**Kick-off: palletizing robot for rental fleets**

A rental firm lends palletizing cells to food and drink packers for seasonal peaks. It needs a floor-mounted, four-axis palletizing robot arm with a vacuum gripper for two cartons. Units move every few months, and site crews knock them, overrun them and hose down the floor around them. We plan 1,500 a year.

**Work**
- Payload 110 kg including the gripper, at 2.4 m reach.
- Waist travel at least ±150°, at 130°/s or more.
- Cartons stay level, and land lengthwise or crosswise anywhere on the pallet.
- Repeatability 0.5 mm.
- Two cartons of 10 kg each at full speed, or of 25 kg each at half speed, held with a margin of 1.5 in an emergency stop. Losing one carton or the vacuum supply must not drop the other at once.

**Fit**
- The fleet's pedestals: eight M24 bolts on a 400 mm radius, at 37.5° and 50° from the long axis, and two 35 mm guide sleeves.
- Tool face to ISO 9409-1-125-6-M10.
- The fleet's separate control cabinets, 400 V, mean draw 3.7 kW; site vacuum at −0.8 bar.
- At most 1,200 kg with gripper, on 1.15 × 0.8 m of floor, through a 1.5 m doorway.

**Abuse**
- IP67 for gearboxes, pivots, motors and electrical enclosures. Unheated storage at −20 °C.
- A waist overrun may cost one cheap part, changed on site with hand tools.
- Crews must be able to free a trapped arm without the controller, and reset its zero positions without instruments.

**Cost**
Works cost €26,000 without the cabinet.

We have machining, turning, grinding, sheet-metal, welding, plastics and paint shops, with foundries, forges, moulders, and drive and bearing suppliers nearby.

# The design

**What 110 kg at 2.4 m asks of the shoulder**

I take links of 945 and 1,025 mm, a shoulder 260 mm ahead of the waist axis and a tool axis 220 mm ahead of the wrist pivot. With the arms opened to 155°, the pivots span 1,923 mm, so reach is 260 + 1,923 + 220 = 2,403 mm.

The obvious layout puts the elbow's motor at the elbow. The lower arm's drive then holds the payload, kept level, through the wrist pivot at 1.92 m, which is 110 × 9.81 × 1.92 = 2,070 N m. A 72 kg elbow drive adds 72 × 9.81 × 0.945 = 670 N m.

Instead, both drives sit at the shoulder, facing each other. One swings the lower arm. The other swings a 400 mm crank, which works the upper arm through a parallel rod. The payload now loads the lower arm through 0.945 m only: 1,020 N m. With the links' weight I estimate 3,100 N m for the lower arm and 2,000 for the crank. This needs no balancing cylinder, and moving less mass also helps the 3.7 kW mean draw.

**Keeping cartons level without a fifth motor**

A tilt motor at the wrist would add a motor, reducer and brake at the far end. Two parallelograms do the job with a lower rod, an elbow link and an upper rod. Their short sides are 300 mm. The payload's 220 mm offset tips the wrist with 237 N m, about 0.8 kN in a rod square to its lever.

**Four drives from two motor sizes**

Waist and shoulder axes each have the same type of 5 kW motor (24 N m rated, 60 peak). The two shoulder axes also have the same type of 185:1 reducer and motor adapter. The cost target decides this: larger lots, and one large motor for the renter to stock. At 80% efficiency:

- Shoulder axes: 24 × 185 × 0.8 = 3,550 N m, listed as 3,500, against 3,100 and 2,000. The reducers are rated 3,700, and the peak is 8,800.
- Waist: gears of 27 and 109 teeth drive a 35.6:1 reducer. This gives 24 × 143.7 × 0.8 = 2,760 N m, listed as 2,700, and 6,700 at peak; the reducer is rated 3,100. At full reach I estimate 1,300 kg m², so the peak reaches 145°/s in about 0.5 s.
- Flange: 4.8 × 57 × 0.8 = 219 N m, with a reducer rated 410. A loaded gripper is about 83 kg × 0.27² = 6 kg m², so rated torque gives 36 rad/s², less the rotor's share.

The waist's gear pair sits before its reducer, so its 0.12 mm backlash shrinks: 0.12 / 163.5 / 35.6 × 2,403 = 0.05 mm at the tool. A motor on the waist axis would need no gears, but would block the way for cables.

**Iron castings, not weldments**

Base, frame, arms, crank, rods, link, wrist and adapters are sand-cast ductile iron. Weldments need jigs, stress relief and long seams on every unit; at 1,500 a year patterns suit the cost target better. Aluminium would be lighter but has under half the stiffness.

Cast faces that get machined carry 3 to 5 mm of stock, and pattern sides have draft. Windows in the arms' sides support the cores. The arms are milled one side at a time and their pivot seats ground afterwards.

The two waist gears are hobbed in tempered 42CrMo4, because we have no gear grinder. Enclosures and brackets are lasered and folded from S235.

**Pivots that take knocks**

The crank's peak torque puts 8.8 / 0.4 = 22 kN into the parallel rod when square to it, and 8.8 / (0.4 × sin 25°) = 52 kN at either end of the arms' travel. Elbow and wrist run on opposed taper roller bearings, each pair set by one chosen shim. Rod eyes have sealed spherical roller bearings, which forgive small errors between castings. Acetal washers and rings keep the rods from rolling sideways.

Each shoulder reducer is centred by a spigot. Its dowel enters a radial slot and only clocks it; a round hole would locate the joint twice.

**Overruns, trapped arms and lost zeros**

At the waist, a pin under the frame meets a lug on the base at 169°. It is S355, 45 mm across at its socket, and bends at 45³ / 6 × 335 = 5.1 kN m, since S355 this thick yields at 335 MPa. The drive's peak loads it with only 6.7 / 0.277 × 0.12 = 2.9 kN m, so only a real crash bends it. At waist 0 it drops into a pocket in the base and comes out forwards.

Five polyurethane buffers limit the arms. On a 200 mm lever the drive's peak gives 8.8 / 0.2 = 44 kN; each is rated 90.

Four buttons on the frame release the brakes one by one, from an unswitched 24 V supply. A gauge pin through two reamed holes sets each of the first three axes on its datum: 8 mm at the waist, and 20 at the two shoulder axes, where it also locks the axis. A gauge with two 8 mm pins sets the flange.

**A gripper in two halves**

Eight oval cups hold 450 N each at −0.6 bar, four to a carton. Each half has its own non-return valve and bistable valve, so a lost carton leaves the other half's vacuum in place, and a failed supply or lost power leaves both.

I estimate 11.9 m/s² when the waist's brake alone stops the arm at full reach. With friction of 0.5, a 25 kg carton then asks 25 × 11.9 / 0.5 + 25 × 9.81 = 840 N of 1,800; the inward pull at half speed makes it 870. A 10 kg carton at full speed feels 19.5 m/s² in all and asks 490 N. Tipping is tighter, at an estimated 470 of 900 N for the 25 kg carton.

**Cables and hose through four moving axes**

The harness rises through a 90 mm bore in the waist. Each cable has at least 1.1 m free below, so 165° twists it by 150° a metre. The vacuum hose has a swivel there. Lines pass close to the shoulder axis, then cross the elbow in a sliding sleeve with a coil behind it.

At the flange, a rotary union keeps the hose still while the neck turns. The gripper's electric loop does turn, and limits it to −90° to +90°.

At −20 °C, a 90 mm acetal bush in the cable tube shrinks by about 0.4 mm, more than its press fit, so a barb in a groove holds it.

**Building and servicing it**

The waist reducer goes into the frame, the frame on to the base, and twelve M16 screws go in from below before the base meets its pedestal. Crank and lower arm drop between the cheeks together; shoulder reducers, adapters and motors follow from outside. Then come upper arm, parallel rod, wrist, levelling rods, connector box and gripper. Motors, stop pin and release panel come off a standing robot. The waist reducer does not: the robot must be lifted off first. A shoulder motor takes its brake with it and the arm would fall, so the axis is first locked by its 20 mm gauge pin, through the cheek into the lower arm or the crank. The lower arm's 3,100 N m put 3.1 / 0.2 = 15.5 kN on the pin and bend it with about 0.2 kN m across the 18 mm gap. That is 255 MPa, where the waist's 8 mm pin would see 4,000. The crank's 2,000 N m ask less. Both pins are of tempered 42CrMo4, which yields at 650 MPa or more. An arm that stands elsewhere must be hoisted to its datum first. Power stays off while a pin is in, since a drive's peak of 44 kN could bruise the holes that set the zero position.

**Check against the brief**

The gauge pins and the battery pack travel with each robot and aren't in the model that follows. Besides the open points below, two tests hold up the robot's release: the length of the brake pulses, and the threads of the shoulder screws.

- Payload and reach: 2,403 mm met; rated torques exceed the estimated loads.
- Waist: met, ±165° at 145°/s; the motor turns about 3,470 rpm of 4,000.
- Level cartons: met by the linkage. Lengthwise or crosswise: met, since a half turn gives every direction. It can't always choose which end faces out.
- Repeatability: to be tested; the reducers will decide it.
- Carton holding: to be tested. The margin is 1.9 at full reach with the brake alone, but drawn in, the arm has less inertia and its brake can stop it harder. The drive's 60 N m can also outdo the brake's 46. The worst stop must be worked out first; if it leaves under 1.5, the waist needs a weaker brake and a gentler stopping ramp. Separate halves: met.
- Pedestal: met, eight M24 on a 400 mm radius at 37.5° and 50°, and two 35 mm bores. Tool face: met, six M10 on a 125 mm circle. 400 V: met. Mean draw of 3.7 kW: to be tested.
- Site vacuum: the cups need −0.6 of its −0.8 bar; the loss in hoses and valves is to be worked out.
- Mass: met on a budget of 958 kg. Adding up the pieces gives about 1,050 kg, still inside 1,200; to be weighed.
- Floor area: met, 1,008 × 720 mm without the cabinet's plugs. Doorway: met, 1,210 mm over the shoulder motors.
- IP67 and cold storage: to be tested.
- Overrun: the pin is cheap and changed on site, but a crash at full speed is to be tested. It brings about 4.2 kJ, which bends the pin by 4.2 / 5.1 = 0.8 rad; whether it then still holds the lug must be calculated. Zero setting: met.
- Freeing a trapped arm: not shown until battery pack and brake pulses are tested. A dead cabinet gives the buttons no 24 V, so a battery pack that fits the power socket travels with each robot; its 5 Ah feed one brake's 1.7 A for about 3 hours. The arm must be propped first, since a released shoulder axis sinks. A timer on the release board lets the buttons open the shoulder brakes only in short pulses, their length to be tested, so that a badly propped arm sinks in small steps.
- Cost: not costed; all parts must be priced against the €26,000 before release. Shared drives and iron castings serve it.

The nine screws that hold each shoulder reducer to its arm or crank are of class 12.9, tightened to 120 kN. Their friction holds 9 × 120 kN × 0.15 × 0.095 m = 15.4 kN m against a peak of 8.8, with the dowel behind it; at 70 kN they would hold only 9.0. The threads in the iron are to be tested for it.

Weak spots, which stay open: the frame's heels may see about 160 MPa of 250 when two drives peak together, an estimate to be tested. The upper arm has no buffer at its lowest position, 120° below level, where weight pulls it back but can't stop a drive at its peak. It needs a sixth buffer, or a safety-rated limit in the controller.

design.py (build123d, millimetres) builds the pieces and their assembly, and ends with product, the parts list, where each made piece names the folder of its shop programs. Its other words: bodies: what moves as one, the first standing still; joins: how the copies of a body hold; joints: a tree, each at 0 in the pose drawn; loops: pins that close a linkage; couples: gears, screws, belts and cables; cables: drawn only; order: each copy with the way it comes from, and how far; show: about six seconds of the product at work; stands: false if it is held, hung or bolted down; mounted: what a wall, door or bench holds; part_of: the larger machine; yearly: how many are made in a year; spec: the ratings, loads, sizes and flows of such a product; drives: what moves each axis; tools: tool points with their payload; unit: two parts of one bought reducer or screw. Part 1 of 5:

FILE: design.py
"""Four-axis palletizing robot, 110 kg, 2.4 m reach, with a vacuum gripper for two cartons."""
import math
from collections import namedtuple
from functools import cache

from build123d import *


# ---------------------------------------------------------------- axes and links
WAIST_ANGLE, LOWER_ANGLE, UPPER_ANGLE, TOOL_ANGLE = -44, 41.5, 57.5, 45  # right of ahead, forward of upright, below level, left of the arm
SHOULDER = (260, 742.5)  # ahead of axis 1, above the mounting plane
LOWER_LENGTH, UPPER_LENGTH, CRANK_LENGTH = 945, 1025, 400
REAR_EYE, FRONT_EYE = (-264, 143), (230, 193)  # short sides of the two levelling parallelograms
TOOL_AHEAD, TOOL_DROP = 220, 251.5  # tool face from the wrist pivot
PAYLOAD = 110

# Base and frame have x ahead, y to the robot's left, z up. The arm's links lie in their xy plane, with z to the robot's right.
STOCK = 4  # machining stock on cast faces
DRAFT = 1.5
LEAD_IN = 1
PRESS, DRIVE_FIT, SPIGOT_PLAY = 0.03, 0.08, 0.15  # on a bearing's ring, on a bush or tube, off a reducer's spigot
SLIP = 0.02  # a fit that goes together by hand
DOWEL_FLOAT = 1  # each way along its radial slot, for a dowel beside a spigot
CENTRE_HOLE = 5
PITCH = {3: 0.5, 4: 0.7, 5: 0.8, 6: 1, 8: 1.25, 10: 1.5, 12: 1.75, 16: 2, 20: 1.5, 24: 3, 32: 1.5, 13.16: 1.337, 20.955: 1.814}
TAP_DRILL = {3: 2.5, 4: 3.3, 5: 4.2, 6: 5, 8: 6.8, 10: 8.5, 12: 10.2, 16: 14, 20: 18.5, 32: 30.5, 13.16: 11.8, 20.955: 19}
CLEAR = {3: 3.4, 4: 4.5, 5: 5.5, 6: 6.6, 8: 9, 10: 11, 12: 13.5, 16: 17.5, 24: 28}
HEAD = {3: 5.5, 4: 7, 5: 8.5, 6: 10, 8: 13, 10: 16, 12: 18, 16: 24}
KEY = {3: 2.5, 4: 3, 5: 4, 6: 5, 8: 6, 10: 8, 12: 10, 16: 14}
G_QUARTER, G_HALF = 13.16, 20.955

# ---------------------------------------------------------------- homing: a gauge pin through two reamed holes sets each axis on its datum
GAUGE, LOCKING_PIN = 8, 20  # the thick one sets axes 2 and 3, and locks them while their motor is off
WAIST_GAUGE, WAIST_EAR = (-262, 0), (304, 330)  # axis 1 at 0: an ear of the frame over the base's lug
LOWER_GAUGE, LOWER_DATUM = (-200, -24), 0  # axis 2: the right cheek and the lower arm's nose
CRANK_GAUGE, CRANK_DATUM = (200, -10), 45  # axis 3: the left cheek and the crank's web
FLANGE_GAUGE, WRIST_GAUGE = (-60, 23), -148  # axis 4 at 0, by a gauge with two pins: angle and height in the flange's rim, height in the wrist

# ---------------------------------------------------------------- buffers at the ends of axes 2 and 3
BUFFER, BUFFER_STUD = (75, 40), (12, 20)
FORWARD_STOP, BACK_STOP, RAISED_STOP = 87, -42, -22  # where they are met: the lower arm's two angles, and the upper arm's
FOLD_STOP, OPEN_STOP = 23, 157  # the angle between the arms
STOP_LEVER, TAIL_LEVER = 200, 255  # from the shoulder, and from the elbow
ARM_PAD, CRANK_PAD = (62, 84), (104, -94)  # y and z of the faces that strike them
PAD_POCKET = (13, 32, 16, 30)  # two core out the lower arm's first buffer pad from inside: from and to beside the stud's rib, floor, half length
NOSE, HUB_SLOT = 234, (-46, 44)  # the lower arm's nose, and z of the slot beside it that harness and parallel rod pass

# ---------------------------------------------------------------- base
BASE_RIM, FOOT_TOP, BASE_DECK, BASE_TOP = 8, 45, 172, 222
BASE_LOW = (380, 402, 360, 192, 205)  # front, back, side, and half the width of the side and the front wing
BASE_HIGH = (316, 394, 298, 162, 170)
BASE_WALL, BASE_BACK, BASE_NECK = 16, -385, 198
BASE_CEILING = 180
FLOOR_CIRCLE, FLOOR_ANGLES = 400, (37.5, 50)  # M24 foundation bolts
SPARE_BOLT = (255, 245)  # the third hole of each corner
GUIDE_SLEEVE = (35, 15)  # bores under the two left ones, for the sleeves that locate the base on its pedestal
BASE_CLAMP_AT, BASE_PAD, BASE_FOOT_AT = (140, 255), 7, (281, 270)
STOP_RADIUS, STOP_PIN, STOP_LOW, STOP_BOSS = 277, 50, 222, 345
STOP_STEM, STOP_SOCKET, STOP_HUB = 45, 84, 76
STOP_GROOVE, STOP_PLAY = (44, 40, 12), 0.1  # it slides in, and hangs on a lock screw: height, diameter and width of that one's groove
POCKET_BACK = 248  # at waist 0 the pin drops 90 into the base's front pocket, clear of its socket, and comes out forward
STOP_LUG = (-330, -245, 28, 262)  # from x, to x, half width, top
DRAIN_HEIGHT, DRAIN_FACE, DRAIN_RADIUS = 203, 214, 148
EARTH_AT, EARTH_PAD, BASE_UNDERSIDE = (-270, 70), 147, 152  # a milled pad under the deck, masked from the paint

# ---------------------------------------------------------------- connector box
SHEET, BEND = 4, 4  # thick enough for an M4 thread
BOX_BACK, BOX_HALF, BOX_LOW, BOX_HIGH, BOX_FLANGE, LID_BACK, LID_CORNER = -590, 140, 15, 198, 30, -627, 26
BOX_SCREWS = [(y, z) for y in (-158, 158) for z in (58, 122)]
BOX_RIM, LID_SCREW_OUT, LID_PITCH = 24, 15, (84, 110)  # the lid's screws stand outside the walls
BOX_GASKET, BOX_GASKET_GAP, WELD_GAP = 2, 1.6, 0.2
ENTRY_HEIGHT, ENTRY_FRAME, ENTRY_CUTOUT, ENTRY_HOLES = 93, (220, 78, 17), (192, 58), (206, 48)  # seals and grips every cable that leaves the box
POWER_ROW, SIGNAL_ROW, POWER_PITCH, POWER_CABLES, EARTH_WAY = 110, 74, 20, (13, 10, 10, 13, 13), 60  # motor 2, wrist motor, release board, motor 1, motor 3
POWER_SOCKET, SIGNAL_SOCKETS, HOSE_SOCKET = (0, 150), ((-80, 85), (0, 85)), (80, 85)  # y and z on the box's back
POWER_CUTOUT, POWER_HOLES, SIGNAL_CUTOUT, SIGNAL_HOLES = (112, 35), (130, 32), 30, 31
POWER_FLANGE, SIGNAL_FLANGE, BULKHEAD_FLANGE = (142, 44), (40, 40), 42  # each lies on a gasket that it squeezes by 20%
FLOOR_STUDS, LID_STUD, EARTH_STUD = ((-500, -118), (-460, -118)), (-480, -70), (2, 12)  # welded on, and masked from the powder; their flange and thread
BOARD = 1.6
MEASURING_BOARD, MEASURING_HOLES, MEASURING_AT, MEASURING_POST = (130, 100), (118, 88), (-494, -10), 10
RESOLVER_PLUGS, LINK_PLUG, BATTERY_PLUG = [(48, 20 * (k - 1.5)) for k in range(4)], (-50, 10), (-20, 40)
BATTERY, BATTERY_AT, BATTERY_HOLES = (76, 66, 38), (-494, 85), 96  # two D cells (IEC ER32L615, 33.4 x 61.5) lie side by side in it

# ---------------------------------------------------------------- waist drive but for the ring of screws
WAIST_FLANGE, WAIST_RING, WAIST_SPIGOT = (268, 300), 432, 360
WAIST_CIRCLE, WAIST_SCREWS, FOOT_CIRCLE, FOOT_SCREWS, FOOT_PILOT = 406, 20, 230, 12, 150
FOOT_DOWEL = (-DRAIN_RADIUS, 0)
WAIST_RATIO = 35.6
MODULE, PINION_TEETH, GEAR_TEETH, BACKLASH = 3, 27, 109, 0.06
GEAR_LOW, GEAR_WIDTH, GEAR_WEB, GEAR_PILOT, GEAR_CIRCLE = 346, 22, 10, 118, 136
PINION_LOW, PINION_WIDTH, PINION_LENGTH, PINION_HUB, PINION_RECESS = 340, 30, 58, 54, 12
PINION_WASHER = (44, 10)  # the hub overhangs the shaft's end by 2, so the screw's 35 kN clamp it on the shaft's shoulder, at 52 MPa
WAIST_MOTOR_ANGLE, WAIST_MOTOR_FACE = 121, 404
TUBE, TUBE_BORE, TUBE_TOP, TUBE_SEAL = 100, 90, 418, (100, 120, 12)
HOSE, LANE_CIRCLE, LANES = 24, 60, (12, 10, 13, 8, 13, 8, 8, 8, 13, 10)  # the cables round the hose in the tube
STAR, STAR_FEET = (96, 422, 442), 184  # the clamp that grips them above it and turns with the frame
FERRULE, HOSE_SWIVEL = 30, (40, 340, 376, 446)  # the hose turns in a swivel under the star: its diameter, and the heights of its foot, its joint and its top

# ---------------------------------------------------------------- frame
SKIRT, DECK, GEAR_CEILING, CLAMP_WEB, SEAL_FACE = 236, 398, 372, (58, 10), 410
FLOOR_LOW, FLOOR_HIGH, FLOOR_LIP = 420, 442, 482
CHEEK_IN, CHEEK_OUT, CHEEK_FACE, CHEEK_BOSS, CASE_SIDE = 135, 183, 215, 362, 262
CHEEK_HEELS, CHEEK_COVE = (38, 62), 24  # the right and the left cheek stand on the deck at their full width, in a cove
LIFTING_EYE, HORN_FACE = (435, 854), 238
CABLE_SLOT, PANEL_SLOT = (245, 492, 160, 52), (232, 474, 160, 54)  # x, z, length, height
PANEL, PANEL_HOLES, PANEL_POST, PANEL_PILLAR, BUTTON_PITCH = (152, 46, 2), 132, 172, 80, 24
RELEASE_BOARD, RELEASE_HOLES, PANEL_STEP = (116, 36), 106, 40  # the board hangs behind the panel, and passes between its two pillars
PANEL_SQUEEZE, PANEL_GLAND_AT = 1, (296, 504)  # off the 5 of rubber between the panel and its milled window
PANEL_WALL = 18  # of its case, toward the middle
BUTTON, BUTTON_DEPTH, STUD = 16, 26, 6

# ---------------------------------------------------------------- shoulder drives, measured outward from the arm's middle plane
HUB_FACE, HUB_RADIUS, HUB_PILOT = 128, 135, 120
REDUCER_SPIGOT, REDUCER_RING, REDUCER_FLANGE, CARRIER_BACK = 284, 350, 23, 228
RING_CIRCLE, RING_SCREWS, CARRIER_CIRCLE = 307, 16, 190
ADAPTER, ADAPTER_FLANGE, ADAPTER_HEIGHT, ADAPTER_BOSS, FILLER_RADIUS = 344, 27, 84, 280, 114
SHOULDER_RATIO, WRIST_RATIO = 185, 57
CRANK_INNER, CRANK_BEARING, CRANK_FLOAT = -88, (80, 125, 22), 1.5  # the two reducers locate arm and crank, so the outer ring floats

Servo = namedtuple("Servo", "flange plate spigot circle screw body corner length pocket rotor shaft reach key cover cover_circle cover_screw")
Brake = namedtuple("Brake", "outside length circle screw disc hub hub_length bore key socket")
BIG = Servo(180, 20, 114.3, 200, 12, 176, 89, 233, 176, 102, 32, 50, (10, 3), (92, 92, 50), 166, 5)
SMALL = Servo(110, 12, 95, 130, 8, 110, 58, 150, 112, 58, 19, 30, (6, 2.5), (58, 60, 30), 104, 4)
SHAFT_SHOULDER = {BIG: 45, SMALL: 22}
BRAKES = {BIG: Brake(148, 55, 132, 6, 10, 42, 25, 25, (8, 3), (0, -50)), SMALL: Brake(87, 36, 72, 4, 6, 24, 18, 14, (5, 2), (32, 17))}
RESOLVER, RESOLVER_HOLES, COVER_WALL, COVER_GRIP, GLAND_HEIGHT = (52, 25, 33, 12), 44, 3, 8, 23
RESOLVER_KEY, RESOLVER_SOCKET, BRAKE_SOCKET = (2, 0.9), (34, 15), 8  # its socket's reach and height; the height of the brake's
RESOLVER_LIFT, GASKET, GASKET_GAP = 1, 1, 0.8  # the cover stands on four pads, so its gasket is squeezed by 20%

# ---------------------------------------------------------------- arms: rows of x, y from, y to, half width, corner radius
LOWER_ROWS = [(0, -126, 112, 116, 24), (100, -139, 80, 116, 24), (190, -141, 52, 116, 24), (318, -139, 37, 116, 24), (433, -136, 31, 116, 24), (548, -127, 31, 116, 24),
              (663, -115, 41, 118, 24), (778, -96, 53, 131, 22), (860, -79, 59, 145, 20), (945, -60, 60, 149, 18)]
LOWER_ROOM = [(-40, -104, 100, 88, 20), (100, -126, 66, 96, 16), (190, -129, 40, 104, 14), (318, -127, 25, 104, 14), (433, -124, 19, 104, 14), (548, -115, 19, 104, 14),
              (663, -103, 29, 105, 14), (778, -84, 41, 104, 14), (860, -67, 47, 96, 14)]
LOWER_SLOT = [(468, -52, 36), (632, -36, 33)]
LOWER_WALL, CABLE_PAD = 12, 500
CRANK_RING, ARM_PAD_END = -54, 112  # z where the crank bearing's ring and the pad for the frame's buffer end
UPPER_ROWS = [(-400, -36, 42, 68, 16), (-330, -14, 68, 66, 16), (-250, 0, 104, 64, 18), (-150, 0, 142, 72, 20), (-70, -22, 163, 78, 22), (0, -46, 174, 80, 22), (70, -26, 179, 80, 22),
              (150, 6, 178, 80, 22), (250, 25, 170, 79, 22), (400, 20, 148, 77, 22), (613, -6, 114, 72, 20), (843, -30, 80, 64, 18), (958, -42, 60, 57, 16), (1025, -44, 44, 53, 14)]
UPPER_SLOTS = [[(25, 110, 26), (165, 107, 26)], [(586, 63, 25), (674, 54, 25)], [(838, 26, 22), (924, 14, 22)]]
UPPER_WALLS = [9, 9, 9, 9, 10, 12, 13, 13, 13, 10, 10, 18, 21, 21]  # at each row, thicker round the cable windows
UPPER_ROOM = [(x, low + wall, high - wall, half - wall, max(radius - wall, 5)) for (x, low, high, half, radius), wall in zip(UPPER_ROWS, UPPER_WALLS)]
LOWER_HARNESS, UPPER_HARNESS = (140, -52, 40), (520, 68, 0)  # where each arm clamps its cables, beside an opening
SLEEVE, SLEEVE_CLAMP, SLEEVE_GUIDE = 44, ((200, 62, 6), 55), ((752, -15, 0), -30)  # their sleeve at the elbow: place and heading of its clamp in the upper arm, and of the ring that it slides through in the lower
HARNESS_REACH, GUIDE_REACH, HARNESS_GRIP, GUIDE_GRIP = 58, 102, 18, 28  # from there to the wall, and through it to the screw's head
BUNDLE = ((-3.5, -6.5, HOSE), (13.5, 3, 12), (-6, 12, 10), (5, 14, 8))  # y, z and diameter in a clamp: hose, user's cable, wrist motor and its resolver
UPPER_TAPS = [(-119, 85), (-68, 85), (233, 118), (233, 80), (297, 109), (297, 69), (724, 66), (724, 27)]  # M8, for the user's fittings
UPPER_PADS = [(788, 54), (788, 14)]

# ---------------------------------------------------------------- pivots but for their caps
Taper = namedtuple("Taper", "bore outside width inner cup rollers angle lean apex middle")
TAPER_50 = Taper(50, 90, 21.75, 20, 17, 20, 16, 14.1, -128, 143.5)  # 30210
TAPER_40 = Taper(40, 68, 19, 19, 14.5, 22, 13.9, 12.4, -114.3, 126.2)  # 32008
KM10, KM8 = (50, 70, 11), (40, 58, 9)  # thread, outside, width
ELBOW_HUB, ELBOW_GAP, ELBOW_SEAT, ELBOW_FACE, ELBOW_EAR, ELBOW_STEP = 98, 102, 116, 158, 66, 151
WRIST_HUB, WRIST_GAP, WRIST_SEAT, WRIST_FACE, WRIST_EAR = 58, 62, 80, 116, 50
LINK_IN, LINK_OUT, LINK_RIB, LINK_MIDDLE, LINK_HUB, LINK_WEB = 160, 240, (189, 201), 198, 53, 21
ELBOW_SEAL, EAR_SEAL, LINK_SEAL, WRIST_SEAL = (58, 80, 8), (50, 90, 8), (50, 68, 8), (50, 62, 7)
ABUTMENT = {TAPER_50: 58, TAPER_40: 46}  # the most that may bear on a cone's small end, inside its cage; 3 or more stay free behind the cup
SEAL_LIP = 3
# A shaft has two short seats, each one step larger than what passes its bore before it. A sleeve nut on its own thread draws it in: 33 kN at the elbow, 23 at the wrist
SEAT_STEP, SHAFT_FIT, ELBOW_LAND, WRIST_LAND = 1, 0.02, 32, 22
SHIM = 1  # each pair of taper bearings is gauged, and its one shim chosen in steps of 0.025 for 0 to 0.05 of preload
CAP_SPIGOT = 6
FORK_GAP, FORK_FACE, FORK_EAR, FORK_PIN, FORK_HEAD, FORK_EYE, FORK_BEARING = 38, 75, 54, 50, (56, 4), 33, (40, 80, 28)
ROD_EYE, ROD_WIDTH, ROD_GAP, ROD_SHOULDER, ROD_BEARING, ROD_SHANK, ROD_BOW = 44, 42, 2.2, 8, (30, 62, 25), 28, 66
LINK_FRONT = WRIST_FACE + 2 * ROD_GAP + ROD_WIDTH
EYE_SHOULDER, THRUST_WASHER = 9, (39, 86, 2)  # washers and support rings keep the rods from rolling on their spherical bearings
CIRCLIP = {62: (65, 2, 5.5), 80: (83.5, 2.5, 7)}  # DIN 472: groove, thickness, width

# ---------------------------------------------------------------- wrist, heights from its pivot
WRIST_MOTOR_FACE, WRIST_BOTTOM, WRIST_DRUM, HORN_PLATE, LEFT_PLATE = -118, -165, 106, (76, 112), 104
WRIST_SPIGOT, WRIST_RING, WRIST_FLANGE, WRIST_CIRCLE, WRIST_SCREWS, WRIST_OUTPUT = 160, 194, 20, 176, 12, -205
FLANGE, FLANGE_RECESS, FLANGE_SCREW_CIRCLE, FLANGE_PILOT = 166, 26, 60, 30
FLANGE_DOWEL, NECK_DOWELS, DOWEL_DEPTH = (-52, 0), [(0, -38), (0, 38)], 13
DOWEL_ROOM = 0.2  # the first dowel locates the gripper's plate; the second only clocks it, in a wider hole
FLANGE_DRAIN = (60, 54, 23)  # the reducer drains through its carrier to a plug in the flange's rim: angle, radius of the way down, and the plug's height
ISO_CIRCLE, ISO_BORE, ISO_DOWEL = 125, 80, 10  # ISO 9409-1-125-6-M10
BRACKET_SCREWS, BRACKET_SHELF, BRACKET_SPAN, BRACKET_REACH = ((212, 108), (238, 108)), 76, (196, 296), -110

# ---------------------------------------------------------------- gripper, heights from the tool face
NECK, NECK_FLANGE, NECK_LENGTH, NECK_BORE, NECK_CIRCLE = 106, 14, 100, 18, 76
# The neck is a rotary union: it turns in a collar that a stay holds to the wrist, so the hose and its elbow stand still.
COLLAR, COLLAR_FLAT, SUPPLY_ANGLE = (136, 68), (60, 63, 44), 125  # angles from the arm; the spanner flat's angle, radius and height
COLLAR_ROOM, COLLAR_SEAL, COLLAR_SEAT, COLLAR_FLANGE, COLLAR_PLAY = 110, (100, 115, 9), (118, 8), 2, 0.4
STAY, STAY_TIP, STAY_SCREWS = 24, 63, (-75, -115)  # its width, the radius of its tip, and its screws' heights from the wrist's pivot
DROP_BORE, DROP_SEAT, DROP_RING, DROP_PLAY = 16, (25, 12), (21, 2.5), 0.4  # the tube from neck to manifold floats on two O-rings, so it locates neither
PLATE, BAR, MANIFOLD = (520, 380, 12), (470, 40, 35), (140, 120, 60)
POST, POST_SCREWS, PORT_DROP, SUPPLY_DROP = (45, 82), 30, 46, 22
CUP_ROWS, CUP_COLUMNS = (-185, 185), (-152, -44, 44, 152)
GALLERY, SIDE_PORTS, FEED_PORT, MANIFOLD_SCREWS = 28, (-55, 29), 55, 42
VALVE_ANGLES, VALVE_AXIS, VALVE_BLOCK, BLOCK_AT, BLOCK_SCREWS, VALVE_AT = (-37, 143), 40, (40, 70, 64), 200, 50, 280  # heights from the plate; the blocks pass outside the supply elbow
COIL_TURN, JUNCTION_AT, JUNCTION_SCREWS = -55, (230, -40), 124

LOW = (Align.CENTER, Align.CENTER, Align.MIN)
CUT = Mode.SUBTRACT
FLIP, BACK, SIDE = Rot(180, 0, 0), Rot(0, 180, 0), Rot(90, 0, 0)
UPRIGHT = Rot(-90, 0, 0)  # from a link's plane to z up
AHEAD, ASTERN = Rot(0, 90, 0) * Rot(0, 0, 90), Rot(0, -90, 0) * Rot(0, 0, -90)  # z ahead or astern, y up


# ================================================================ shapes
def polar(radius, angle):
    return radius * math.cos(math.radians(angle)), radius * math.sin(math.radians(angle))


def circle_of(diameter, count, start=0):
    return [polar(diameter / 2, start + 360 * k / count) for k in range(count)]


def corners(x, y):
    return [(x, y), (-x, y), (-x, -y), (x, -y)]


def outline(points):
    """A closed wire through (x, y), or (x, y, radius) where the corner is round."""
    ends = []
    for before, point, after in zip([points[-1], *points], points, [*points[1:], points[0]]):
        at = Vector(*point[:2])
        if len(point) == 2:
            ends.append((at, None, at))
            continue
        u, v = (Vector(*before[:2]) - at).normalized(), (Vector(*after[:2]) - at).normalized()
        half = math.acos(u.dot(v)) / 2
        run = point[2] / math.tan(half)
        ends.append((at + u * run, at + (u + v).normalized() * (point[2] / math.sin(half) - point[2]), at + v * run))
    edges = []
    for (start, middle, end), following in zip(ends, [*ends[1:], ends[0]]):
        edges += [Edge.make_three_point_arc(start, middle, end)] if middle is not None else []
        edges.append(Edge.make_line(end, following[0]))
    return Wire(edges)


def belt(wheels, grow=0):
    """A closed wire laid anticlockwise round wheels (x, y, radius); a negative radius is a hollow corner."""
    if len(wheels) == 1:
        return Wire([Edge.make_circle(wheels[0][2] + grow, Plane((*wheels[0][:2], 0)))])
    pairs = list(zip(wheels, [*wheels[1:], wheels[0]]))
    normals = [math.atan2(b[1] - a[1], b[0] - a[0]) - math.acos((a[2] - b[2]) / math.dist(a[:2], b[:2])) for a, b in pairs]
    rim = lambda wheel, turn: Vector(wheel[0] + (wheel[2] + grow) * math.cos(turn), wheel[1] + (wheel[2] + grow) * math.sin(turn))
    edges = []
    for (a, b), come, go in zip(pairs, [normals[-1], *normals], normals):
        wrap = (go - come) % math.tau if a[2] > 0 else -((come - go) % math.tau)
        edges += [Edge.make_three_point_arc(rim(a, come), rim(a, come + wrap / 2), rim(a, go)), Edge.make_line(rim(a, go), rim(b, go))]
    return Wire(edges)


def oblong(x0, x1, y0, y1, r):
    return [(x0 + r, y0 + r, r), (x1 - r, y0 + r, r), (x1 - r, y1 - r, r), (x0 + r, y1 - r, r)]


def octagon(flat, diagonal, r):
    side = (diagonal - r) * math.sqrt(2) - (flat - r)
    quarter = [(flat - r, side), (side, flat - r)]
    return [(x * c - y * s, x * s + y * c, r) for c, s in ((1, 0), (0, 1), (-1, 0), (0, -1)) for x, y in quarter]


def slot(x, y, length, height):
    return [(x - (length - height) / 2, y, height / 2), (x + (length - height) / 2, y, height / 2)]


def stack(*layers, edge=0, ends=(-1,)):
    """A solid through (z, wire) layers, with the edges of its first (0) or last (-1) layer rounded."""
    solid = Solid.make_loft([Pos(0, 0, z) * wire for z, wire in layers], ruled=True)
    if not edge:
        return solid
    return solid.fillet(edge, [e for e in solid.edges() if any(abs((e @ 0).Z - layers[k][0]) + abs((e @ 1).Z - layers[k][0]) < 1e-4 for k in ends)])


def slab(wheels, z0, z1, draft=0, edge=0, grow=0, ends=(-1,)):
    """An outline raised from z0 to z1, narrowing by its draft."""
    return stack((z0, belt(wheels, grow)), (z1, belt(wheels, grow - abs(z1 - z0) * math.tan(math.radians(draft)))), edge=edge, ends=ends)


def parted(wheels, z0, z1, middle=0, edge=0, grow=0, draft=DRAFT):
    """An outline drafted both ways from the parting at middle."""
    return stack(*[(z, belt(wheels, grow - abs(z - middle) * math.tan(math.radians(draft)))) for z in (z0, middle, z1)], edge=edge, ends=(0, -1))


def cove(wheels, z, radius):
    """The fillet round an outline that stands on a floor at z."""
    foot = slab(wheels, z - 2, z, grow=radius + 1) + slab(wheels, z - 1, z + radius + 1)
    floor = foot.faces().filter_by(Plane.XY).sort_by(Axis.Z)[1]
    return foot.fillet(radius, floor.inner_wires()[0].edges())


def profile(points):
    """Half of a turned section, from (radius, z) points."""
    return Face(SIDE * outline(points))


def turned(points):
    return Solid.revolve(profile(points), 360, Axis.Z)


def mirrored(points):
    return [(r, -z, *rest) for r, z, *rest in reversed(points)]


def drum(diameter, z0, z1, at=(0, 0)):
    return Solid.make_cylinder(diameter / 2, abs(z1 - z0), Plane((*at, min(z0, z1))))


def block(x0, x1, y0, y1, z0, z1):
    return Solid.make_box(abs(x1 - x0), abs(y1 - y0), abs(z1 - z0), Plane((min(x0, x1), min(y0, y1), min(z0, z1))))


def between(rows, x):
    """The row at x, on curves that pass through all rows and never overshoot them."""
    rates = [[(v - u) / (b[0] - a[0]) for u, v in zip(a, b)] for a, b in zip(rows, rows[1:])]
    slopes = [rates[0], *([2 * p * q / (p + q) if p * q > 0 else 0 for p, q in zip(a, b)] for a, b in zip(rates, rates[1:])), rates[-1]]
    k = max(i for i in range(len(rows) - 1) if rows[i][0] <= x + 1e-9)
    h = rows[k + 1][0] - rows[k][0]
    t = (x - rows[k][0]) / h
    return [(1 + 2 * t) * (1 - t) ** 2 * a + t * (1 - t) ** 2 * h * p + t * t * (3 - 2 * t) * b + t * t * (t - 1) * h * q for a, b, p, q in zip(rows[k], rows[k + 1], slopes[k], slopes[k + 1])]


def section(x, y0, y1, half, radius, middle=0, draft=3):
    """A rounded box across x that is widest at its parting, z = middle."""
    lean = half * math.tan(math.radians(draft))
    points = [(y0, 0), (y0 + lean, -half, radius), (y1 - lean, -half, radius), (y1, 0), (y1 - lean, half, radius), (y0 + lean, half, radius)]
    return Plane((x, 0, middle), x_dir=(0, 1, 0), z_dir=(1, 0, 0)) * outline(points)


def limb(rows, span=None, count=16, draft=3):
    """A smooth solid along x through rows."""
    x0, x1 = span or (rows[0][0], rows[-1][0])
    even = [between(rows, x0 + (x1 - x0) * k / (count - 1)) for k in range(count)]
    return Solid.make_loft([section(*row, draft=draft) for row in even])


# ================================================================ machining: each feature's z points out of the metal
Facing = namedtuple("Facing", "on d bore")  # a round land, with the cast opening in its middle
Seat = namedtuple("Seat", "on d depth start", defaults=(0,))  # a bore with a lead-in, from start to depth below the face
Groove = namedtuple("Groove", "on d start width")  # behind a bore's wall: a circlip's groove, or a land on the far side
Land = namedtuple("Land", "on width height")  # a flat that the side of a mill cuts, across its x
Window = namedtuple("Window", "on length height depth")  # a slot with round ends and a lead-in
Holes = namedtuple("Holes", "on spots d depth kind", defaults=("drill",))  # kind: drill, flat, tap or ream


def pilot_depth(holes):
    return holes.depth + (math.ceil(3 * PITCH[holes.d]) if holes.kind == "tap" else 2 * (holes.kind == "ream"))


def removed(feature):
    """The metal that a feature takes away."""
    if isinstance(feature, Facing):
        return [feature.on * drum(feature.d, 0, STOCK + 1)]
    if isinstance(feature, Groove):
        return [feature.on * drum(feature.d, -feature.start, -feature.start - feature.width)]
    if isinstance(feature, Land):
        return [feature.on * block(-feature.width / 2, feature.width / 2, -feature.height / 2, feature.height / 2, 0, STOCK + 2)]
    if isinstance(feature, Window):
        rim = slot(0, 0, feature.length, feature.height)
        return [feature.on * stack(*[(z, belt(rim, grow)) for z, grow in ((-feature.depth, 0), (-LEAD_IN, 0), (0.5, LEAD_IN + 0.5))])]
    r = feature.d / 2
    if isinstance(feature, Seat):
        top = -feature.start
        return [feature.on * turned([(0, -feature.depth), (r, -feature.depth), (r, top - LEAD_IN), (r + LEAD_IN, top), (r + LEAD_IN, top + 0.01), (0, top + 0.01)])]
    above = 8 if feature.kind == "flat" else 1.5
    core = TAP_DRILL[feature.d] / 2 if feature.kind == "tap" else r
    deep = pilot_depth(feature)
    tip = [(0, -deep - 0.6 * core * (feature.kind != "flat")), (core, -deep)]
    step = [(core, -feature.depth), (r, -feature.depth)] if core != r else []
    hole = turned([*tip, *step, (r, above), (0, above)])
    return [feature.on * Pos(*spot) * hole for spot in feature.spots]


def machine(features):
    for feature in features:
        add(removed(feature), mode=CUT)


ONE = [(0, 0)]


def both(z, x=0, y=0):
    """The right and the left face of a link, z from its middle plane."""
    return Pos(x, y, z), Pos(x, y, -z) * FLIP


def in_line(z, spots, d, depth):
    """Holes through two walls, drilled from the right and from the left."""
    return [Holes(on, [(x, way * y) for x, y in spots], d, depth) for on, way in zip(both(z), (1, -1))]


def gauge_hole(on, depth, d=GAUGE):
    return Holes(on, ONE, d, depth, "ream")


def dowel_slot(on, spot, d, depth):
    """The spigot centres; the dowel only clocks, between the flanks of a radial slot, H8 wide."""
    return Window(on * Pos(*spot) * Rot(0, 0, math.degrees(math.atan2(spot[1], spot[0]))), d + SLIP + 2 * DOWEL_FLOAT, d + SLIP, depth)


def buffer_hole(on):
    return Holes(on, ONE, BUFFER_STUD[0], BUFFER_STUD[1] + 3, "tap")


def pin_seat(on, thick):
    """Where a rod pin is pressed in, and drawn home by a screw from behind."""
    return [Facing(on, 2 * ROD_EYE + 16, 0), Holes(on, ONE, CLEAR[10], thick + 2), Seat(on, ROD_BEARING[0], ROD_SHANK + 1), Holes(on * Pos(0, 0, -thick) * FLIP, ONE, 18, thick - PIN_GRIP, "flat")]


PIN_GRIP = 36  # from the pin's collar to its screw's head


def eye_seat(on, bearing, shoulder_depth):
    """A rod eye's seat, and the groove of its circlip."""
    groove, thick, _ = CIRCLIP[bearing[1]]
    return [Seat(on, bearing[1] - PRESS, shoulder_depth), Groove(on, groove, shoulder_depth - bearing[2] - thick - 0.15, thick + 0.15)]


# ================================================================ base
FLOOR_BOLTS = [spot for angle in FLOOR_ANGLES for spot in corners(*polar(FLOOR_CIRCLE, angle))]
FOOT_SPOTS = circle_of(FOOT_CIRCLE, FOOT_SCREWS, 15)
BASE_BACK_FACE = Pos(BASE_BACK, 0, 0) * ASTERN
DRAIN = Pos(DRAIN_FACE, 0, DRAIN_HEIGHT) * AHEAD
BASE_FEET = [Facing(Pos(x, y, 0) * FLIP, 200, 0) for x, y in corners(*BASE_FOOT_AT)]
BASE_GUIDES = [Seat(Pos(way * SPARE_BOLT[0], SPARE_BOLT[1], 0) * FLIP, *GUIDE_SLEEVE) for way in (1, -1)]
AT_EARTH = Pos(*EARTH_AT, EARTH_PAD) * BACK
BASE_UNDER = [Seat(Pos(0, 0, BASE_CEILING) * FLIP, TUBE + 12, 4), Holes(Pos(0, 0, BASE_CEILING) * FLIP, FOOT_SPOTS, 28, 2, "flat"), Facing(AT_EARTH, 34, 0)]
BASE_OVER = [Facing(Pos(0, 0, BASE_TOP), 2 * BASE_NECK + 6, TUBE - 8), Seat(Pos(0, 0, BASE_TOP), FOOT_PILOT, 7), Seat(Pos(0, 0, BASE_TOP), TUBE, BASE_TOP - BASE_CEILING - 2, 7),
             Holes(Pos(0, 0, BASE_TOP), FOOT_SPOTS, CLEAR[16], 44), Holes(Pos(0, 0, BASE_TOP), [(DRAIN_RADIUS, 0)], 11, 28),
             Holes(Pos(0, 0, BASE_TOP), [(DRAIN_RADIUS, 0)], 16, 1.5, "flat"), dowel_slot(Pos(0, 0, BASE_TOP), FOOT_DOWEL, 12, 16), gauge_hole(Pos(*WAIST_GAUGE, STOP_LUG[3]), 16),
             Land(DRAIN, 58, 38)]
BASE_CLAMP = Holes(Pos(0, 0, BASE_DECK + BASE_PAD), corners(*BASE_CLAMP_AT), 8.5, 24 + BASE_PAD)  # screws hold the casting by these while it is milled
BASE_BOLTS = [[Holes(Pos(0, 0, FOOT_TOP), [(x, y) for x, y in FLOOR_BOLTS + corners(*SPARE_BOLT) if y * side > 0], d, depth, "flat") for d, depth in ((48, 2), (CLEAR[24], FOOT_TOP + 0.1))] for side in (1, -1)]
BASE_JIG = [Holes(DRAIN, ONE, 10, DRAIN_FACE - DRAIN_RADIUS - 2), Holes(DRAIN, ONE, G_HALF, 18, "tap"), Holes(BASE_BACK_FACE, BOX_SCREWS, 6, 12, "tap"), Holes(AT_EARTH, ONE, 6, 13, "tap")]


def base_plan(front, back, side, wing_x, wing_y, grow=0, r=42, hollow=52):
    """A cross with round corners: the foundation bolts stand in its four notches."""
    left = [(front - r, wing_y - r, r), (wing_x + hollow, wing_y + hollow, -hollow), (wing_x - r, side - r, r), (r - wing_x, side - r, r), (-wing_x - hollow, wing_y + hollow, -hollow), (22 - back, wing_y - 22, 22)]
    return belt([*left, *[(x, -y, radius) for x, y, radius in reversed(left)]], grow)


def base_pocket(grow=0):
    return stack((72 - grow, belt(oblong(POCKET_BACK, 440, -54, 54, 14), grow)), (200, belt(oblong(POCKET_BACK - 4, 460, -96, 96, 14), grow)))


@cache
def base_outside():
    with BuildPart() as shell:
        add(stack((BASE_RIM, base_plan(*BASE_LOW)), (BASE_DECK, base_plan(*BASE_HIGH)), edge=16))
        add(slab([(346, -268, 30), (346, 268, 30), (284, 326, 30), (-284, 326, 30), (-340, 268, 30), (-340, -268, 30), (-284, -326, 30), (284, -326, 30)], BASE_RIM, FOOT_TOP, 4, 5))
        add([slab([(x, y, 84)], BASE_RIM, -STOCK, 5) for x, y in corners(*BASE_FOOT_AT)])
        revolve(profile([(0, 160), (222, 160), (222, BASE_DECK - 2), (BASE_NECK + 1, 188, 12), (BASE_NECK, BASE_TOP + STOCK), (0, BASE_TOP + STOCK)]), Axis.Z)
        add([slab(slot(x - math.copysign(24, x), y, 84, 36), BASE_DECK - 12, BASE_DECK + BASE_PAD, 3, 2) for x, y in corners(*BASE_CLAMP_AT)])
        x0, x1, half, top = STOP_LUG
        add(slab(oblong(x0, x1, -half - 2, half + 2, 10), BASE_DECK - 8, top, 2, 5))
        add(slab(oblong(180, DRAIN_FACE + STOCK + 1, -26, 26, 8), BASE_DECK - 8, BASE_TOP - 1, DRAFT, 3))
        add(base_pocket(), mode=CUT)
    return shell.part


@cache
def base_room():
    with BuildPart() as room:
        add(stack((BASE_RIM - 14, base_plan(*[v + (v - w) * 14 / 164 for v, w in zip(BASE_LOW, BASE_HIGH)], -BASE_WALL - 2)), (BASE_UNDERSIDE, base_plan(*[w + (v - w) * 20 / 164 for v, w in zip(BASE_LOW, BASE_HIGH)], -BASE_WALL - 2))))
        add(base_pocket(BASE_WALL), mode=CUT)
        add(stack((-10, belt(oblong(-520, BASE_BACK + 14, -300, 300, 10))), (200, belt(oblong(-530, BASE_BACK + 22, -310, 310, 10)))), mode=CUT)
        add([slab(oblong(x - 9, x + 9, way * 255 - 95, way * 255 + 95, 8), BASE_DECK, 70, DRAFT) for x, way in corners(75, 1)], mode=CUT)  # ribs
        add(slab([(*EARTH_AT, 12)], BASE_UNDERSIDE + 1, EARTH_PAD - 3, 5), mode=CUT)
        add(slab([(0, 0, 180)], BASE_DECK - 24, BASE_CEILING, 25, 10))
        add(slab([(0, 0, TUBE / 2 - STOCK)], BASE_CEILING - 2, BASE_TOP + STOCK + 20, 1.5))
    return room.part


def base_back_core():
    """It forms the flat back and the cable window."""
    with BuildPart() as core:
        add(block(BASE_BACK - 70, BASE_BACK, -230, 230, BASE_RIM, BASE_DECK + 10))
        add(Pos(BASE_BACK, 0, 0) * ASTERN * slab(oblong(-115, 115, 48, 138, 20), 1, -26))
    return core.part


@cache
def make_base():
    with BuildPart() as base:
        add(base_outside())
        add(base_room(), mode=CUT)
        add(base_back_core(), mode=CUT)
        machine([BASE_CLAMP, *BASE_FEET, *BASE_GUIDES, *BASE_UNDER, *BASE_OVER, *BASE_BOLTS[0], *BASE_BOLTS[1], *BASE_JIG])
    return base.part


# ================================================================ frame
CENTRES = MODULE * (PINION_TEETH + GEAR_TEETH) / 2
WAIST_MOTOR = polar(CENTRES, WAIST_MOTOR_ANGLE)
WAIST_SPOTS = circle_of(WAIST_CIRCLE, WAIST_SCREWS, 9)
RING_SPOTS = circle_of(RING_CIRCLE, RING_SCREWS, 180 / RING_SCREWS)
AT_SHOULDER = Pos(SHOULDER[0], 0, SHOULDER[1]) * SIDE
HORN = (SHOULDER[0] + REAR_EYE[0], SHOULDER[1] + REAR_EYE[1])
AT_HORN = SIDE * Pos(*HORN, HORN_FACE)
AT_SKIRT = Pos(0, 0, WAIST_FLANGE[1]) * FLIP
AT_STOP = Pos(STOP_RADIUS, 0, STOP_BOSS) * FLIP
AT_PANEL = SIDE * Pos(*PANEL_SLOT[:2], -PANEL_POST) * BACK
STOP_LOCK = Pos(STOP_RADIUS, -52, STOP_BOSS + STOP_GROOVE[0]) * SIDE
WAIST_FILLER = Pos(-150, -75, DECK - 1)
CASE_BOSS = (352, 534)
SKIRT_BOSS = Rot(0, 0, 101) * Pos(SKIRT + 14, 0, 320) * AHEAD
MOTOR_PAD_BOSS = Pos(-58, WAIST_MOTOR[1] + 93, 384) * UPRIGHT
AT_PANEL_GLAND = SIDE * Pos(*PANEL_GLAND_AT, -CHEEK_IN)
PANEL_SPOTS = [(-PANEL_HOLES / 2, 0), (PANEL_HOLES / 2, 0)]
STAR_SPOTS = circle_of(STAR_FEET, 2)
FRAME_STOPS = [AT_SHOULDER * Rot(0, 0, turn) * Pos(x, y + BUFFER[1], z) * SIDE  # met by the lower arm's nose, by its back, and by the crank
               for turn, x, y, z in ((90 - FORWARD_STOP, -STOP_LEVER, 0, ARM_PAD[1]), (90 - BACK_STOP, STOP_LEVER, *ARM_PAD), (180 - RAISED_STOP, STOP_LEVER, *CRANK_PAD))]
BUFFER_LAND = BUFFER[0] / 2 + 6


def motor_spots(servo):
    return circle_of(servo.circle, 4, 45)


def cheek_cuts(on):
    face = on * Pos(0, 0, CHEEK_FACE)
    return [Facing(face, CHEEK_BOSS + 2, REDUCER_SPIGOT - 8), Seat(face, REDUCER_SPIGOT, 34), Holes(face, RING_SPOTS, 12, 24, "tap")]


FRAME_CLAMP = [Holes(Pos(0, 0, FLOOR_HIGH), [(x, y) for x in (290, 322) for y in (-116, -68, 68, 116)], 5, 42),  # to hold it on the mill
               *[holes._replace(on=SIDE * holes.on) for holes in in_line(CHEEK_OUT, [(444, 806), (384, 884), (100, 880), (100, 846)], 5, 49)], Holes(SIDE * Pos(0, 0, CHEEK_OUT), [(48, 718), (32, 752)], 5, 49)]
FRAME_PILOTS = [Holes(Pos(*WAIST_MOTOR, WAIST_MOTOR_FACE + STOCK), motor_spots(BIG)[1:2], 8.5, 80), Holes(WAIST_FILLER * Pos(0, 0, 1), ONE, 8.5, 30),
                Holes(Pos(0, 0, GEAR_CEILING) * FLIP, circle_of(76, 12), 6.6, 12)]
FRAME_WEB = Seat(Pos(0, 0, GEAR_CEILING) * FLIP, TUBE + 6, SEAL_FACE - GEAR_CEILING + STOCK + 1)
FRAME_SEAL = [Facing(Pos(0, 0, SEAL_FACE), 150, TUBE - 2), Seat(Pos(0, 0, SEAL_FACE), TUBE_SEAL[1], TUBE_SEAL[2])]
FRAME_UNDER = [Facing(AT_SKIRT, 2 * SKIRT + 4, WAIST_SPIGOT - 8), Seat(AT_SKIRT, WAIST_SPIGOT, 38), Holes(AT_SKIRT, WAIST_SPOTS, 12, 21, "tap"),
               gauge_hole(Pos(*WAIST_GAUGE, WAIST_EAR[0]) * FLIP, WAIST_EAR[1] - WAIST_EAR[0] + 2)]
FRAME_SOCKET = [Facing(AT_STOP, STOP_HUB + 2, STOP_STEM - 2 * STOCK), Seat(AT_STOP, STOP_STEM, STOP_SOCKET + 2)]
FRAME_OVER = [Facing(Pos(*WAIST_MOTOR, WAIST_MOTOR_FACE), 238, BIG.spigot - 8), Seat(Pos(*WAIST_MOTOR, WAIST_MOTOR_FACE), BIG.spigot, 34), Holes(Pos(*WAIST_MOTOR, WAIST_MOTOR_FACE), motor_spots(BIG), 12, 19, "tap"),
              Holes(WAIST_FILLER * Pos(0, 0, 1), ONE, 30, 1, "flat"), Holes(WAIST_FILLER, ONE, G_HALF, 29, "tap")]
FRAME_RIGHT = [*cheek_cuts(AT_SHOULDER), gauge_hole(AT_SHOULDER * Rot(0, 0, 90 - LOWER_DATUM) * Pos(*LOWER_GAUGE, CHEEK_OUT), CHEEK_OUT - CHEEK_IN + 2, LOCKING_PIN), *pin_seat(AT_HORN, PIN_GRIP)[:3]]

FRAME_LEFT = [*cheek_cuts(AT_SHOULDER * BACK), gauge_hole(AT_SHOULDER * Rot(0, 0, 180 - CRANK_DATUM) * Pos(*CRANK_GAUGE, -CHEEK_OUT) * FLIP, CHEEK_OUT - CHEEK_IN + 2, LOCKING_PIN),
              Window(AT_PANEL * Pos(0, 0, CASE_SIDE - PANEL_POST), *PANEL_SLOT[2:], 16)]
FRAME_JIG = [Holes(AT_PANEL, PANEL_SPOTS, 4, 10, "tap"), Holes(STOP_LOCK, ONE, 10, 36, "tap"), *[buffer_hole(on) for on in FRAME_STOPS],
             Holes(SIDE * Pos(*CASE_BOSS, -CASE_SIDE - 5) * BACK, ONE, 12, 10, "tap"), Holes(SKIRT_BOSS, ONE, 12, 14, "tap"), Holes(Pos(0, 0, DECK), STAR_SPOTS, 8, 16, "tap"),
             Holes(AT_PANEL_GLAND, ONE, 20, PANEL_WALL + 3, "tap"), Holes(MOTOR_PAD_BOSS, ONE, 8, 10, "tap")]


@cache
def frame_casting():
    eye, ring = (*LIFTING_EYE, 40), CHEEK_BOSS / 2
    right = [(CHEEK_HEELS[0] + 20, DECK - 12, 20), (130, DECK - 12, 20), (356, FLOOR_LOW + 28, 28), eye, (4, HORN[1] + 1, 46), (-62, 640, -96)]
    left = [(CHEEK_HEELS[1] + 20, FLOOR_LOW + 20, 20), (356, FLOOR_LOW + 28, 28), eye, (130, 868, 48)]
    case = [(72, FLOOR_LOW + 13, 14), (371, FLOOR_LOW + 13, 14), (392, 585, 14), (*SHOULDER, -ring - 4), (76, 650, 14)]
    low = WAIST_FLANGE[1] - STOCK
    with BuildPart() as frame:
        # floor, and the ribbed boss of the stop pin
        add(stack((388, belt(oblong(64, 200, -150, 160, 50))), (FLOOR_LOW + 2, belt(oblong(64, 360, 10 - CHEEK_OUT, CASE_SIDE - 12, 30)))))
        add(SIDE * slab(oblong(140, 378, FLOOR_LOW + 1, FLOOR_LIP, 16), CHEEK_IN + 16, -CHEEK_IN - 16))
        add(stack((STOP_BOSS - 1, belt(oblong(216, 348, -52, 52, 16))), (FLOOR_LOW + 10, belt(oblong(216, 376, -52, 52, 16)))))
        add([SIDE * slab([(256, 366, 8), (326, 366, 8), (334, 392, 8), (256, 388, 8)], way * 60, way * 12, edge=5) for way in (1, -1)], mode=CUT)
        add(SIDE * Pos(0, 0, -CHEEK_IN) * Solid.extrude(Face(outline([(30, DECK - 2), (186, DECK - 2, 40), (290, FLOOR_HIGH, 40), (356, FLOOR_HIGH, 12), (360, 520), (30, 520)])), (0, 0, 2 * CHEEK_IN)), mode=CUT)
        add([drum(STOP_HUB, STOP_BOSS - STOCK, STOP_BOSS + STOP_SOCKET + 18, (STOP_RADIUS, 0)), STOP_LOCK * drum(26, 0, -30)])
        # turntable, with the pad of the waist motor, the boss under it and the ear for the gauge pin
        revolve(profile([(0, low), (SKIRT, low), (SKIRT, 352), (SKIRT + 8, 358), (SKIRT + 8, DECK, 10), (78, DECK), (72, SEAL_FACE + STOCK), (0, SEAL_FACE + STOCK)]), Axis.Z)
        add(Pos(*WAIST_MOTOR) * stack((322, belt(octagon(68, 72, 22))), (362, belt(octagon(91, 116, 8))), (WAIST_MOTOR_FACE + STOCK, belt(octagon(91, 116, 8)))))
        add([SKIRT_BOSS * slab(oblong(-22, 22, -16, 42, 6), -26, 0, 3, 3), slab([(*WAIST_GAUGE, 14), (8 - SKIRT, 0, 24)], *WAIST_EAR, edge=3, ends=(0, -1))])
        # cheeks, the case of the release panel and the horn
        add(SIDE * slab(right, CHEEK_IN, CHEEK_OUT, edge=9, ends=(0, -1)))
        for heel, near, far in ((CHEEK_HEELS[0], -CHEEK_OUT, -CHEEK_IN), (CHEEK_HEELS[1], CHEEK_IN, CHEEK_OUT)):
            add(cove(oblong(heel + 0.5, 180, near + 0.5, far - 0.5, 9), DECK, CHEEK_COVE) & drum(2 * SKIRT - 4, GEAR_CEILING, FLOOR_HIGH))
        add(SIDE * slab([(76, 472, 16), (342, 472, 16), (356, 556, 14), (*SHOULDER, -ring - 4), (72, 650, 14)], CHEEK_IN - 1, CHEEK_OUT - 22, 3, 6), mode=CUT)
        add(AT_SHOULDER * Rot(0, 0, 90 - LOWER_DATUM) * slab(slot(LOWER_GAUGE[0] + 15, LOWER_GAUGE[1], 68, 46), CHEEK_OUT - 20, CHEEK_IN + 1, 3, 3))  # backs the lower arm's locking pin
        add(SIDE * slab(left, -CHEEK_IN, -CHEEK_OUT, edge=9, ends=(0, -1)))
        add(SIDE * slab(case, -CHEEK_IN - 12, -CASE_SIDE, edge=10))
        add(SIDE * slab([(84, 640, 10), (150, 520, 10), (360, 520, 10), (386, 584, 10)], -CHEEK_IN - 14, 3 - CHEEK_FACE))
        add(SIDE * Pos(*CASE_BOSS) * slab(oblong(-20, 20, -22, 22, 6), 2 - CASE_SIDE, -CASE_SIDE - 5, 10))
        add([SIDE * slab([(86, 520, 8), (176, 520, 8), (134, 584, 8), (86, 610, 8)], 2 - CASE_SIDE, -CASE_SIDE - 3, 20), MOTOR_PAD_BOSS * slab(oblong(-14, 14, -18, 16, 5), -4, 0, 10)])  # pads for the warning labels and a cable tie
        add([AT_SHOULDER * side * drum(CHEEK_BOSS, CHEEK_IN + 3, CHEEK_FACE + STOCK) for side in (Location(), BACK)])
        add(SIDE * Pos(*HORN) * turned([(0, CHEEK_IN + 2), (51, CHEEK_IN + 2), (51, CHEEK_OUT + 2), (ROD_EYE + 2, HORN_FACE + STOCK), (0, HORN_FACE + STOCK)]))
        add(SIDE * slab(oblong(398, 436, 790, 812, 5), CHEEK_IN + 1, CHEEK_IN - 12, 8, 2))  # the mark of the lower arm's position
        # lugs of the buffers
        lands = [(on * Pos(way * BUFFER_LAND, 0)).position for on in FRAME_STOPS[:2] for way in (-1, 1)]
        add(SIDE * stack(*[(z, outline([(p.X, p.Z, 2) for p in lands])) for z in (CHEEK_IN + 10, ARM_PAD[1] - BUFFER_LAND)]))
        add(FRAME_STOPS[2] * slab(oblong(-BUFFER_LAND, BUFFER_LAND, -CHEEK_IN - CRANK_PAD[1] - 10, BUFFER_LAND, 6), 0, -56, edge=6))
        # rooms
        revolve(profile([(0, low - 1), (WAIST_SPIGOT / 2 - STOCK, low - 1), (WAIST_SPIGOT / 2 - STOCK, 334), (214, 338, 6), (214, GEAR_CEILING, 10), (0, GEAR_CEILING)]), Axis.Z, mode=CUT)
        add([drum(TUBE - 2, GEAR_CEILING + CLAMP_WEB[1], 440), drum(CLAMP_WEB[0], GEAR_CEILING - 1, 440)], mode=CUT)  # a web is left to clamp by
        add(Pos(*WAIST_MOTOR) * turned([(0, 335), (60, 335, 8), (60, 373), (BIG.spigot / 2 - STOCK, 373), (BIG.spigot / 2 - STOCK, 420), (0, 420)]), mode=CUT)
        add([AT_SHOULDER * side * turned([(0, CHEEK_IN - 1), (REDUCER_SPIGOT / 2 + 5, CHEEK_IN - 1), (REDUCER_SPIGOT / 2 + 5, CHEEK_FACE - 32), (REDUCER_SPIGOT / 2 - STOCK, CHEEK_FACE - 32),
                                          (REDUCER_SPIGOT / 2 - STOCK, HORN_FACE), (0, HORN_FACE)]) for side in (Location(), BACK)], mode=CUT)
        add(SIDE * slab([(88, 452, 14), (356, 452, 14), (370, 548, 14), (*SHOULDER, -ring - 20), (90, 596, 14)], -CHEEK_IN - PANEL_WALL, 14 - CASE_SIDE, edge=6, ends=(0, -1)), mode=CUT)
        add([AT_PANEL * drum(22, 0, -22, spot) for spot in PANEL_SPOTS])
        add(SIDE * drum(34, 12 - CASE_SIDE, 24 - CASE_SIDE, CASE_BOSS))  # keeps the hole in the boss outside blind, by 10
        add(SIDE * drum(50, CHEEK_IN - 1, HORN_FACE - PIN_GRIP, HORN), mode=CUT)
        add(drum(STOP_STEM - 2 * STOCK, STOP_BOSS - 6, FLOOR_LIP, (STOP_RADIUS, 0)), mode=CUT)  # a bent pin is driven out from above
        # windows
        add(SIDE * slab(slot(*CABLE_SLOT), CHEEK_IN - 1, CHEEK_OUT + 1), mode=CUT)
        add(SIDE * slab(slot(*PANEL_SLOT), 24 - CASE_SIDE, -CASE_SIDE - 1, grow=-STOCK), mode=CUT)
        add(SIDE * drum(40, -CHEEK_FACE, CHEEK_FACE, LIFTING_EYE), mode=CUT)
    return frame.part


@cache
def make_frame():
    with BuildPart() as frame:
        add(frame_casting())
        machine([*FRAME_CLAMP, FRAME_PILOTS[0], *FRAME_UNDER, *FRAME_SOCKET, FRAME_WEB, *FRAME_SEAL, *FRAME_OVER, *FRAME_RIGHT, *FRAME_LEFT, *FRAME_JIG])
    return frame.part


# ================================================================ lower arm
CARRIER_SPOTS = [polar(CARRIER_CIRCLE / 2, group + turn) for group in (60, 180, 300) for turn in (-17, 0, 17)]
CRANK_SEAT = -CRANK_INNER - 4
PARALLEL_EYE = 52
ARM_STOPS = [Pos(*polar(CRANK_LENGTH, FOLD_STOP)) * Pos(0, -PARALLEL_EYE - BUFFER[1]) * UPRIGHT,  # met by the parallel rod's eye, and by the upper arm's tail
             Pos(LOWER_LENGTH, 0) * Rot(0, 0, OPEN_STOP - 180) * Pos(-TAIL_LEVER, -BUFFER[1]) * UPRIGHT]


def hub_cuts(on):
    """The face that a shoulder reducer's carrier is screwed to. Its holes are blind, because oil reaches them."""
    return [Facing(on, 2 * HUB_RADIUS - 6, 0), Seat(on, HUB_PILOT, 7), dowel_slot(on, (CARRIER_CIRCLE / 2, 0), 12, 16), Holes(on, CARRIER_SPOTS, 16, 23, "tap")]


def buffer_pad(on):
    return on * SIDE * parted([(-BUFFER_LAND, -50, 10), (BUFFER_LAND, -50, 10), (BUFFER_LAND - 4, -6, 6), (4 - BUFFER_LAND, -6, 6)], -BUFFER_LAND, BUFFER_LAND, edge=4)


def pad_pockets(on):
    near, far, floor, half = PAD_POCKET
    return [on * SIDE * parted(oblong(x0, x1, -60, -floor, 7), -half, half, edge=5) for x0, x1 in ((near, far), (-far, -near))]


def ear_cuts(on, radius, bearing, seal, face, seat, gap):
    """The cup stops on its shoulder, the seal on a cast lip."""
    return [Facing(on, 2 * radius + 6, seal[1] - 8), Seat(on, bearing.outside - PRESS, face - seat), Seat(on, seal[1], face - gap - SEAL_LIP, face - seat)]


def harness_hole(spot, reach=HARNESS_REACH, grip=HARNESS_GRIP):
    return Holes(Pos(*spot) * Pos(0, 0, reach + grip), ONE, CLEAR[8], grip + 1)


def harness_boss(spot, reach=HARNESS_REACH):
    return Pos(*spot) * slab([(0, 0, 22)], reach + HARNESS_GRIP, reach, 10)


LOWER_CLAMP = in_line(140, [(178, -96), (178, 8), (790, 14)], 9, 66)  # to hold it on the mill
LOWER_HUB = hub_cuts(Pos(0, 0, HUB_FACE))
LOWER_RIGHT = [*LOWER_HUB[:3], *ear_cuts(both(ELBOW_FACE, LOWER_LENGTH)[0], ELBOW_EAR, TAPER_50, ELBOW_SEAL, ELBOW_FACE, ELBOW_SEAT, ELBOW_GAP)]
LOWER_LEFT = [Facing(both(CRANK_SEAT)[1], 164, CRANK_BEARING[1] - 14), Seat(both(CRANK_SEAT)[1], CRANK_BEARING[1] + SLIP, CRANK_BEARING[2] + 2 + CRANK_FLOAT),
              *ear_cuts(both(ELBOW_FACE, LOWER_LENGTH)[1], ELBOW_EAR, TAPER_50, ELBOW_SEAL, ELBOW_FACE, ELBOW_SEAT, ELBOW_GAP)]
LOWER_JIG = [*LOWER_HUB[3:], *[buffer_hole(on) for on in ARM_STOPS], harness_hole(LOWER_HARNESS), harness_hole(SLEEVE_GUIDE[0], GUIDE_REACH, GUIDE_GRIP), gauge_hole(Pos(*LOWER_GAUGE, HUB_FACE - 10), 40, LOCKING_PIN)]
CRANK_RELIEF = [(0, 0, HUB_RADIUS + 18), (255, 92, 40)]
FORK_THROAT = [(814, -6, -36), (812, -150, 30), (1040, -150, 30), (1040, 110, 30), (712, 110, 30)]


def lower_scoop(grow=0):
    """The trough down the front of the fork, where the upper arm folds in."""
    return Pos(636, -121) * Rot(0, 0, 26) * Solid.make_loft([section(x, -150, grow, 86 + grow, 60 + grow, draft=DRAFT) for x in (-20, 270)], ruled=True)


@cache
def lower_arm_outside():
    with BuildPart() as arm:
        add(limb(LOWER_ROWS))
        add(parted([(0, 0, HUB_RADIUS)], -112, 121, edge=6))
        add(slab([(0, 0, HUB_RADIUS - 12)], 100, HUB_FACE + STOCK, 4))
        add(parted([(LOWER_LENGTH, 0, ELBOW_EAR + 3)], -ELBOW_FACE - STOCK, ELBOW_FACE + STOCK))
        add(slab(CRANK_RELIEF, 1 - CRANK_SEAT, -150, -6), mode=CUT)
        add(slab([(0, 0, 78)], -70, -CRANK_SEAT - 3, 5))
        add(parted(slot(CABLE_PAD, between(LOWER_ROWS, CABLE_PAD)[2], 56, 30), -30, 30, edge=5, draft=3))  # pad for a cable clamp
        add(Pos(*SLEEVE_GUIDE[0]) * slab([(0, 0, 14)], GUIDE_REACH + 12, GUIDE_REACH + GUIDE_GRIP, 8))
        add(limb([(x, low - 1, low + 8, 2.5, 1) for x, low, *_ in LOWER_ROWS], (100, 650), 8, 20))  # the seam of the mould, down its front
        # the nose and the pad that strike the frame's buffers, and the pads of its own
        add(slab([(10 - NOSE, -38, 10), (-100, -70, 8), (-100, -8, 8), (8 - NOSE, -8, 8)], HUB_SLOT[1] - 2, HUB_FACE - 10, DRAFT, 4, 1))
        add(parted(oblong(STOP_LEVER - BUFFER_LAND, STOP_LEVER + BUFFER_LAND, 20, ARM_PAD[0], 6), -20, ARM_PAD_END, edge=4, grow=2))
        add([buffer_pad(on) for on in ARM_STOPS])
    return arm.part
